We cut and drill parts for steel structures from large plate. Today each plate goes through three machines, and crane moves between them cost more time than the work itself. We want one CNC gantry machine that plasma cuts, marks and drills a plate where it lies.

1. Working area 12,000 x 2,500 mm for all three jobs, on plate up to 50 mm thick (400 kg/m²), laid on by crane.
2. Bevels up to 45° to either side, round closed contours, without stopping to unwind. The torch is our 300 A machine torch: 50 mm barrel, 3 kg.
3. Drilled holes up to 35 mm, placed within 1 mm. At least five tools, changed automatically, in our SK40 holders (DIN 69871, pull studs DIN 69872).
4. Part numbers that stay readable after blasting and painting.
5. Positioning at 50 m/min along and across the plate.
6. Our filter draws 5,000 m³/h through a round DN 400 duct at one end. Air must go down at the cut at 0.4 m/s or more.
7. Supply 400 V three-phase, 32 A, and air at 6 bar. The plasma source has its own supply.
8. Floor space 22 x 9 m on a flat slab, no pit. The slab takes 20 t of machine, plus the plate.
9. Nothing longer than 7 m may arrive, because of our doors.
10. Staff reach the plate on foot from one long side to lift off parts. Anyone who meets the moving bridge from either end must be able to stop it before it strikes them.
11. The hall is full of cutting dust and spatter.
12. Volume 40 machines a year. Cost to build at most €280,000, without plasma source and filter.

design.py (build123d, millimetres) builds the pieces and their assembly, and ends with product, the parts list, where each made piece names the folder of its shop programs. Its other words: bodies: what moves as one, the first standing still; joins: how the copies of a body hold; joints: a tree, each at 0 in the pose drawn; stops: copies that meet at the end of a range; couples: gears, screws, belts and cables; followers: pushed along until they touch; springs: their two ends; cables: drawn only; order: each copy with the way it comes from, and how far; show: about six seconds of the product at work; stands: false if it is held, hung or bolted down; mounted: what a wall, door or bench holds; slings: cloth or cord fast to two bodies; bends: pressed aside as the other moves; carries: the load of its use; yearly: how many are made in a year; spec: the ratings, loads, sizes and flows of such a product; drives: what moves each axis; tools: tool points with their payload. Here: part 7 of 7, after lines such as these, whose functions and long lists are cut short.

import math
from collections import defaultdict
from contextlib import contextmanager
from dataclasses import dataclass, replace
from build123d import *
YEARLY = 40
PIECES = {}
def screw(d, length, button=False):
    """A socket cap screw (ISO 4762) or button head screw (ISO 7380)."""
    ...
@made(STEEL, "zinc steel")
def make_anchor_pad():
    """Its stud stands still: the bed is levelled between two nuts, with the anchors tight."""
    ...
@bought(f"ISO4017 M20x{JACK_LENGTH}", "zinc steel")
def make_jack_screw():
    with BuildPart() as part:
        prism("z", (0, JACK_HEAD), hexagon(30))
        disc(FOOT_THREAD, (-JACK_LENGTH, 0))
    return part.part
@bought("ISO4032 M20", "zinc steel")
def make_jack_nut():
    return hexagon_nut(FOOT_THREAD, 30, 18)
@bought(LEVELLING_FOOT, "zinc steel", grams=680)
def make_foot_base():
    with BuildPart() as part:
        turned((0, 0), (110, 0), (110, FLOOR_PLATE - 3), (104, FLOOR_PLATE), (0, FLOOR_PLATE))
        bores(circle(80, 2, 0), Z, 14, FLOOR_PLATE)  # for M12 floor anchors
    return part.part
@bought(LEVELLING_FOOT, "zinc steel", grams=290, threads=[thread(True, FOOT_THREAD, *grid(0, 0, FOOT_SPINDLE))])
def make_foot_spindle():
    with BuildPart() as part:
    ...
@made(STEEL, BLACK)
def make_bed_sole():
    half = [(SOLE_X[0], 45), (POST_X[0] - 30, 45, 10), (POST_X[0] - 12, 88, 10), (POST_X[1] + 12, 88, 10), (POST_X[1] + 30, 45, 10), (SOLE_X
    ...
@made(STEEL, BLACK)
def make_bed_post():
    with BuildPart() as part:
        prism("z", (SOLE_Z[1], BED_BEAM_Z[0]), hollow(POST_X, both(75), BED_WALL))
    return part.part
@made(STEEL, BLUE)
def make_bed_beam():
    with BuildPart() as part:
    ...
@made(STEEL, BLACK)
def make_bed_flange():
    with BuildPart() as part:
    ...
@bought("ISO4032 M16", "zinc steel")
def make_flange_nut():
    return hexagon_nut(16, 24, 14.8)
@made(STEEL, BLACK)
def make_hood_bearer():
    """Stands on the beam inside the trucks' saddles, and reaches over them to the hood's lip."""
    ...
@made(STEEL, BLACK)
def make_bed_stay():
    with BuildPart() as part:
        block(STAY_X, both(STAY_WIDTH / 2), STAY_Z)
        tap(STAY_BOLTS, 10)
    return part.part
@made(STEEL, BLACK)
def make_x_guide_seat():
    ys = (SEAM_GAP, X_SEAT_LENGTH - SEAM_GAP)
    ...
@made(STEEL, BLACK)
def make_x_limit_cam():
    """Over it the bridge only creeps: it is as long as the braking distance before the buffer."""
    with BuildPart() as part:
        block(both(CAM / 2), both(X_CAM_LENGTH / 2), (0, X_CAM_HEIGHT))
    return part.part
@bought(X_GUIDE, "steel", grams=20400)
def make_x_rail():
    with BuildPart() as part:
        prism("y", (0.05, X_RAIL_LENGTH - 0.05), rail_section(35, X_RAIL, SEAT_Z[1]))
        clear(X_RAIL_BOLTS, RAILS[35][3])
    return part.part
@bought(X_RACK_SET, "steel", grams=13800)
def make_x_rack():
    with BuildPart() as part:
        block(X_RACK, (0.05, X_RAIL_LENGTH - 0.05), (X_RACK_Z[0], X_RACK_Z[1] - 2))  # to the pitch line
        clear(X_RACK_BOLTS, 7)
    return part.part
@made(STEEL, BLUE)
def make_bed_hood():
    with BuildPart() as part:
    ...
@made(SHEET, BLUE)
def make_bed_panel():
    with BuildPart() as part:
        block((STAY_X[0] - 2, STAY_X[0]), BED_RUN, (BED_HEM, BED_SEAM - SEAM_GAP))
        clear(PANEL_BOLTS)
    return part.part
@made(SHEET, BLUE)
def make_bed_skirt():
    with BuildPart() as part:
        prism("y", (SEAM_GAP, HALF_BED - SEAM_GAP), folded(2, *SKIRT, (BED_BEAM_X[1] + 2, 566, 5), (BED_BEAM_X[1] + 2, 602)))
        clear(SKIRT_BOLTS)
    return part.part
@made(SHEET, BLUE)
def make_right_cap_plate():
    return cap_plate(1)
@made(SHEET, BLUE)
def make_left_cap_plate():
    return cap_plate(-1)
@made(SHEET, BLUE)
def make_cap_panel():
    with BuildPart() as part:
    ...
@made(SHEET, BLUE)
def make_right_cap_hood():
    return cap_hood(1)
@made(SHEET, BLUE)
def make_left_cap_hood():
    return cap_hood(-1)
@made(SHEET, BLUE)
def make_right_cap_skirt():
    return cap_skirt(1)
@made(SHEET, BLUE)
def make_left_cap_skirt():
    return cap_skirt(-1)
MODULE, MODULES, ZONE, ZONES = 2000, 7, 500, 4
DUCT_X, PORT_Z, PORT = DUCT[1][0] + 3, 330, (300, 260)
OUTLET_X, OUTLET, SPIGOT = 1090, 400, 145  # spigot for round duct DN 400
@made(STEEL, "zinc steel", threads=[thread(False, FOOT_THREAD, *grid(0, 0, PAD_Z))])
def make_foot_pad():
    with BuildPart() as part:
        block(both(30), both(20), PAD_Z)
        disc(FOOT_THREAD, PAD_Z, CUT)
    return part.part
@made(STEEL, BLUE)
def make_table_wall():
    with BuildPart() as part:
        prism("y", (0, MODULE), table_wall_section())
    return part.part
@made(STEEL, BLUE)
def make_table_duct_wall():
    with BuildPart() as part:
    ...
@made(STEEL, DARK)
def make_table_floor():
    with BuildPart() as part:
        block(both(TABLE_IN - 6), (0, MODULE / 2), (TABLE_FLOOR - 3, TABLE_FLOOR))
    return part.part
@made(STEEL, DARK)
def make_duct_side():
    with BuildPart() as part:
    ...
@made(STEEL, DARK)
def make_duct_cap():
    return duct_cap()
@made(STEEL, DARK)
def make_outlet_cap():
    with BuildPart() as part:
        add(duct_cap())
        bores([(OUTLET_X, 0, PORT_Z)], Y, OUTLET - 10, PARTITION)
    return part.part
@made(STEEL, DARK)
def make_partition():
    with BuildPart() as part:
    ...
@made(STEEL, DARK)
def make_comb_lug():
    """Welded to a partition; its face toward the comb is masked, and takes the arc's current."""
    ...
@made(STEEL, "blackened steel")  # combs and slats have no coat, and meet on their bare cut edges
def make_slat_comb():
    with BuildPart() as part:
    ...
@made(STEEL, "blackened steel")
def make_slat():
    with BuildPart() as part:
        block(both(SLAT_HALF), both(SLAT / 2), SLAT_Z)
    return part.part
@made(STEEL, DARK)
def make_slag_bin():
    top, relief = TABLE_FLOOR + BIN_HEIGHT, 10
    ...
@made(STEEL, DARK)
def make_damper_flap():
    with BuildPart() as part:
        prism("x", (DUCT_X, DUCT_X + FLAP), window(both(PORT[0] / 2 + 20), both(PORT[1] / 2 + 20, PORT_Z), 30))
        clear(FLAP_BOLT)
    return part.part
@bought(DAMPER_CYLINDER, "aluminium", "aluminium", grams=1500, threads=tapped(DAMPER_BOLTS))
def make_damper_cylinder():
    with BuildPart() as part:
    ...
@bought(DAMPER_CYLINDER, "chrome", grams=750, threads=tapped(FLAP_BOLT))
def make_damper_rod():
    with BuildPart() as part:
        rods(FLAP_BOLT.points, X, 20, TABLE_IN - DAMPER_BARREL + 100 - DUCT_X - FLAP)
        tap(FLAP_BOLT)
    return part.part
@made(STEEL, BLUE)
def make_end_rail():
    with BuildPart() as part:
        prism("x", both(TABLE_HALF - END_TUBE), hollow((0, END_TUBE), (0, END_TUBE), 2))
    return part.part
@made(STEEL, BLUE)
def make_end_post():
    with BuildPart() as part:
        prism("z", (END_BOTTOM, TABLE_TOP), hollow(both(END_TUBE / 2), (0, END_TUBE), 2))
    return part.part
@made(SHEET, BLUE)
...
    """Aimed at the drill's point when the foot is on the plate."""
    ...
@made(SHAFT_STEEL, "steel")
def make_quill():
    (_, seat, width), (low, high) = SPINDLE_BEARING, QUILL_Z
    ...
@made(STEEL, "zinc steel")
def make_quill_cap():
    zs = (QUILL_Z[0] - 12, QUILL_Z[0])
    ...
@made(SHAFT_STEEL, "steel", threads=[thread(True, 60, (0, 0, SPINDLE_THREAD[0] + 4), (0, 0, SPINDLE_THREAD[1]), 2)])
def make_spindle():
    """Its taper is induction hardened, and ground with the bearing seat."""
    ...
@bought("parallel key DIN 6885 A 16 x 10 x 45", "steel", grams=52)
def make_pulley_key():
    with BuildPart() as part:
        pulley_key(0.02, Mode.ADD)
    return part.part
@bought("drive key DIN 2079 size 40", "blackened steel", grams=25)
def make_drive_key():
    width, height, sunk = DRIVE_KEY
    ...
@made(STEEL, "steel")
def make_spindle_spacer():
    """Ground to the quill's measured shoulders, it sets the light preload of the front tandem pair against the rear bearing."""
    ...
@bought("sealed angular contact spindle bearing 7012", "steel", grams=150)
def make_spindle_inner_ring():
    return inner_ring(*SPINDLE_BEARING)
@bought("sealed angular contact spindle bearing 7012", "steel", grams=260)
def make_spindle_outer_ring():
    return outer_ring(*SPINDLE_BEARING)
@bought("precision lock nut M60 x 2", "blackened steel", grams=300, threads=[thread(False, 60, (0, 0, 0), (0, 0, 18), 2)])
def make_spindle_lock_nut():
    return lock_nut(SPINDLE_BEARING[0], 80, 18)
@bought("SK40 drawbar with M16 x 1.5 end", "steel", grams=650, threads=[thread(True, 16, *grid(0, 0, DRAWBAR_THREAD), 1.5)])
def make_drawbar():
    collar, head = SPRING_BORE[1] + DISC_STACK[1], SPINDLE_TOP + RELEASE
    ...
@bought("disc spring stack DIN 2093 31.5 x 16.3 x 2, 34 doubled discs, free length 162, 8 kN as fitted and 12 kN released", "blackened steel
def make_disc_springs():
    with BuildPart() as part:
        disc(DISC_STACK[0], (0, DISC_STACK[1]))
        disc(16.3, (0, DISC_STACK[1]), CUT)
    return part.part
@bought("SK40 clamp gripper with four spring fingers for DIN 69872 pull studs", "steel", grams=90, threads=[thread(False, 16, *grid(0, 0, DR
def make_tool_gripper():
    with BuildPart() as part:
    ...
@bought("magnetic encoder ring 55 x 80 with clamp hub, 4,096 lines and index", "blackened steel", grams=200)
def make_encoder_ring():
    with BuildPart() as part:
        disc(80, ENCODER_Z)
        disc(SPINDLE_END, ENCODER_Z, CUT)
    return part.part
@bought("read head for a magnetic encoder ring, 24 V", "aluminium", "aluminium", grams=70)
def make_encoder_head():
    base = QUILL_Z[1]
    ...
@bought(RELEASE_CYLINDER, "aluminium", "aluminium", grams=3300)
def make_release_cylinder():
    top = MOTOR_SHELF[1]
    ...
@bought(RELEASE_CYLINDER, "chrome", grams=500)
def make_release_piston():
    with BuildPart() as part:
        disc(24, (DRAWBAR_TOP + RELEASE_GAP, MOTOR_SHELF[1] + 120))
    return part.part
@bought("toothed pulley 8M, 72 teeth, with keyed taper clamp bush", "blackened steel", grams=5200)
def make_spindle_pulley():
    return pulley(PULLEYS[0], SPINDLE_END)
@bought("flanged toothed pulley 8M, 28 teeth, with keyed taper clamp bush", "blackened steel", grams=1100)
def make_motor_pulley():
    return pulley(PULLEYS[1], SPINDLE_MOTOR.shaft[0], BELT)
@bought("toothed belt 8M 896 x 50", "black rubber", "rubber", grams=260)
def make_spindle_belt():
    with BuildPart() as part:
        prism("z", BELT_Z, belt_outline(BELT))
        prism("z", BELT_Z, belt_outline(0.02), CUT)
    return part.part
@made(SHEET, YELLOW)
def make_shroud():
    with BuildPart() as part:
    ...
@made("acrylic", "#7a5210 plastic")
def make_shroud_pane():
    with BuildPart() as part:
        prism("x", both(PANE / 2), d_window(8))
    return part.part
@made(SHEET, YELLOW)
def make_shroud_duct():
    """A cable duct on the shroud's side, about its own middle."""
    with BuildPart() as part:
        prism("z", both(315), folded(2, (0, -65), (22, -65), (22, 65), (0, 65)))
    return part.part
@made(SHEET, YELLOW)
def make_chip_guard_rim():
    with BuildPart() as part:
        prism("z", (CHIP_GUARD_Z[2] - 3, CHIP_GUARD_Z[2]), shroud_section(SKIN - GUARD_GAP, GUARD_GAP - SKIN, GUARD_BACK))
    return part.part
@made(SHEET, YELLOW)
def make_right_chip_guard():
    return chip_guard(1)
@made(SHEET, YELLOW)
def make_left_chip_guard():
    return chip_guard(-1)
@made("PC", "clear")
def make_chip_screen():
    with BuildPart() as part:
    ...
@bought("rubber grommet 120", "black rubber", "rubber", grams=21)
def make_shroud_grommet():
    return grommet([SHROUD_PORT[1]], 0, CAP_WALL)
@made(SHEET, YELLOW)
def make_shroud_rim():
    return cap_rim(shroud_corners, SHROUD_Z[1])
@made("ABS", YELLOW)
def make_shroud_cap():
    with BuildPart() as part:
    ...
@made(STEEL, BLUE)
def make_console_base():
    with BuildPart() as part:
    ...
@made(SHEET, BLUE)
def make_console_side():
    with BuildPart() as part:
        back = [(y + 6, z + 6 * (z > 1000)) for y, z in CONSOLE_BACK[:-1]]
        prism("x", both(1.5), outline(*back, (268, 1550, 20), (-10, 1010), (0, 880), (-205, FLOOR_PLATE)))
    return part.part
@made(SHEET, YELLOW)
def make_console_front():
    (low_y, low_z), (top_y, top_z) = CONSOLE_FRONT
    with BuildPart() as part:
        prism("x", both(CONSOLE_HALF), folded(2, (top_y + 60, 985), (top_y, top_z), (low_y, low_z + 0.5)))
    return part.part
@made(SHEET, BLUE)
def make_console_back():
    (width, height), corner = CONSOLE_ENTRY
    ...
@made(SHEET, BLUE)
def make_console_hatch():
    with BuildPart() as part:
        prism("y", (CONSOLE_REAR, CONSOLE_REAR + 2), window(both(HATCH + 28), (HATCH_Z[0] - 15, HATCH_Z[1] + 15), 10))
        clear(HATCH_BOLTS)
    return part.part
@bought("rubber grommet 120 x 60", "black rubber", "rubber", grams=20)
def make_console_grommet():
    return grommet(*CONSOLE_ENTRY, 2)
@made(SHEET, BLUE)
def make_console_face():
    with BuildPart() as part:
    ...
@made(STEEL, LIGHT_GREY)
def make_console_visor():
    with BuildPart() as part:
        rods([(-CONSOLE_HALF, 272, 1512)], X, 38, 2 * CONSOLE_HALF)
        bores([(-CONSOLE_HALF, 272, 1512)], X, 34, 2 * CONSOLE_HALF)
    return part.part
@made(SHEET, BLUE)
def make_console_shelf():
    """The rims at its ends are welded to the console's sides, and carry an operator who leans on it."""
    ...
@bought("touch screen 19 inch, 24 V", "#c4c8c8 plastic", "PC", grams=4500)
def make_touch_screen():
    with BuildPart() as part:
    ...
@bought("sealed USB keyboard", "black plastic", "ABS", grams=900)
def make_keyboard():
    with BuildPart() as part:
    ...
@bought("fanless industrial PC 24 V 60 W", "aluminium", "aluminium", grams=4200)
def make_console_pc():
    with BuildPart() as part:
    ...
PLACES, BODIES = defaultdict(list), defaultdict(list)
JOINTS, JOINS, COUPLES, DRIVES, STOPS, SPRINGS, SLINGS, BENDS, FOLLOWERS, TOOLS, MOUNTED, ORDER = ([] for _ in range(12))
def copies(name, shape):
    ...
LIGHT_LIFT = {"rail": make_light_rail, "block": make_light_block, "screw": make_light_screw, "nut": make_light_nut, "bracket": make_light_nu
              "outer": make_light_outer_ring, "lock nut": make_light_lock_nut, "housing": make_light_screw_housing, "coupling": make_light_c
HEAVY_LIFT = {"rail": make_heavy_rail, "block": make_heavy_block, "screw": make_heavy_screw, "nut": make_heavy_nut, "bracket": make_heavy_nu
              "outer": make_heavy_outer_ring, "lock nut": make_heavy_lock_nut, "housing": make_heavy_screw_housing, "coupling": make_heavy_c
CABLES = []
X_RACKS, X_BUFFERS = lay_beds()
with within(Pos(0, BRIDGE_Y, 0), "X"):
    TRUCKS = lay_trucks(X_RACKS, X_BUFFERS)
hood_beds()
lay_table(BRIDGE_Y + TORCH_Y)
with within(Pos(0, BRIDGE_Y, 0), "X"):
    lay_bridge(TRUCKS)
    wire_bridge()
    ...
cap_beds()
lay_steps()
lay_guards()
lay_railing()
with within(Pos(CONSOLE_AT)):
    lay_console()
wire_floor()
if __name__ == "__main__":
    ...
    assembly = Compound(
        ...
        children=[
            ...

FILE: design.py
            *copies("Button screw M3x6", screw(3, 6, button=True)),  # Button screw M3x6
            *copies("Button screw M3x8", screw(3, 8, button=True)),  # Button screw M3x8
            *copies("Button screw M3x10", screw(3, 10, button=True)),  # Button screw M3x10
            *copies("Button screw M4x8", screw(4, 8, button=True)),  # Button screw M4x8
            *copies("Button screw M4x12", screw(4, 12, button=True)),  # Button screw M4x12
            *copies("Button screw M5x8", screw(5, 8, button=True)),  # Button screw M5x8
            *copies("Button screw M5x12", screw(5, 12, button=True)),  # Button screw M5x12
            *copies("Button screw M6x10", screw(6, 10, button=True)),  # Button screw M6x10
            *copies("Button screw M6x12", screw(6, 12, button=True)),  # Button screw M6x12
            *copies("Button screw M6x16", screw(6, 16, button=True)),  # Button screw M6x16
        ]
    )

product = {
    "name": "CNC plasma cutting, marking and drilling gantry, 12,000 x 2,500",
    "yearly": YEARLY,

    "pieces": PIECES,
    "bodies": {"floor": [], **BODIES},
    "joins": JOINS,
    "joints": JOINTS,
    "couples": COUPLES,
    "drives": DRIVES,
    "stops": STOPS,
    "springs": SPRINGS,
    "slings": SLINGS,
    "bends": BENDS,
    "followers": FOLLOWERS,
    "tools": TOOLS,
    # Supply: 400 V three-phase with earth, at the box in the trough -> main switch -> X chain -> 32 A breaker -> two contactors
    #   -> terminal block -> spindle inverter (25 A); by a 16 A breaker to eleven amplifiers (6 A, 18 A peak); by 6 A to the cooler.
    # 24 V 20 A with its 0 V earthed, from the power supply behind its 6 A breaker: controller, safety relay, brakes, valves, marker, tower, gas console, console.
    # Earth: a stud of its own on trough, beds, console, beam, cabinets, doors and carriages; the motors by their cables.
    # Arc, 300 A: plasma source -> X chain -> plasma chain -> gas console -> torch -> plate -> slats -> combs, bolted bare to their lugs
    #   -> welded table -> work lugs -> work lead, earthed. The arc board reads it isolated, so that no arc current reaches the 24 V rail.
    # Air, 6 bar, from the box: along the table to the dampers; by the X and drill chains to the air units, tool release and hold-down.
    # Oil mist: lubricator -> Z3 chain -> nozzle on the hold-down's foot.
    # Amplifiers, each with one cable for power, brake and encoder: X right and X left (3.5 A), direct; T1 and T2, direct;
    #   Y1 (2.8 A), Z1 and B (1.2 A) by the plasma chain and its box; A (0.7 A) by the conduit and the slip ring;
    #   Y2, Z2 and Z3 (5 A) by the drill chain and its box. Inverter: spindle S3 (23 A) with its fan, by the drill and Z3 chains.
    # Controller inputs: two crash switches in series (slip ring), two limit switches on X and three on Y, keypads, arc voltage (0 to 10 V),
    #   and by the Z3 chain the spindle's own encoder with its index and the release cylinder's switches; no start without "clamped".
    # Controller outputs: 28 damper valves, hold-down, tool release, oil mist, marker, signal tower, gas console.
    # Safety relay: three stop buttons and four rope switches in series; stop category 1. Its instant contacts stop the arc and make all drives
    #   brake under power, into the resistor on their common DC link: 8 kN stop the 3.85 t bridge from 930 mm/s in 0.45 s and 240 mm, within
    #   the rope's lead of 280. After 0.5 s it takes the servos' torque off and drops their brakes; after 3 s, with the spindle at rest, it opens
    #   both contactors. If the mains fail, the spring brakes alone stop the bridge (7.5 kN, 270 mm) and the carriages (1.9 kN, 190 mm).
    # The plasma source stands apart: its lead enters at the supply box.
    "cables": CABLES,
    "order": ORDER,
    "show": [
        {"move": {"Z1": 60, "Y1": 900, "Y2": 1900, "X": -700}, "seconds": 1.2},
        {"move": {"S3": 720, "Z3": -120, "hold-down": -60, "T1": -300}, "seconds": 0.8},
        {"move": {"S3": 1440, "Z3": 0, "hold-down": 0, "Z2": -300, "T1": 0}, "seconds": 0.7},
        {"move": {"Z2": 0, "Y2": 0, "Z1": 0, "Y1": 600, "A": 100}, "seconds": 0.9},
        {"move": {"X": -2500, "A": 0, "B": 90, "damper 10": -150, "damper 5": 150}, "seconds": 0.9},
        {"move": {"Y1": 0, "B": 180}, "seconds": 0.7},
        {"move": {"X": 0, "B": 360, "damper 10": 0, "damper 5": 0}, "seconds": 1.2},
    ],
    "carries": [{"on": [f"Slat-{k}" for k in range(101, 121)], "newtons": 20000}],  # 400 kg a square metre on one module
    "spec": {
        "grams": 16_500_000,  # an estimate, with steps and guards
        "volts": 400,
        "watts": 22000,
        # Fumes go down the open zone, through its damper and along the duct to the spigot.
        "flows": [{"of": "air", "in": [600, BRIDGE_Y + TORCH_Y, 500], "out": [OUTLET_X, MODULE * MODULES + SPIGOT - 25, PORT_Z], "open": {"damper 10": 0}, "bore": 140}],
    },
    "stands": False,
    "mounted": MOUNTED,  # by floor anchors, which are left out
}
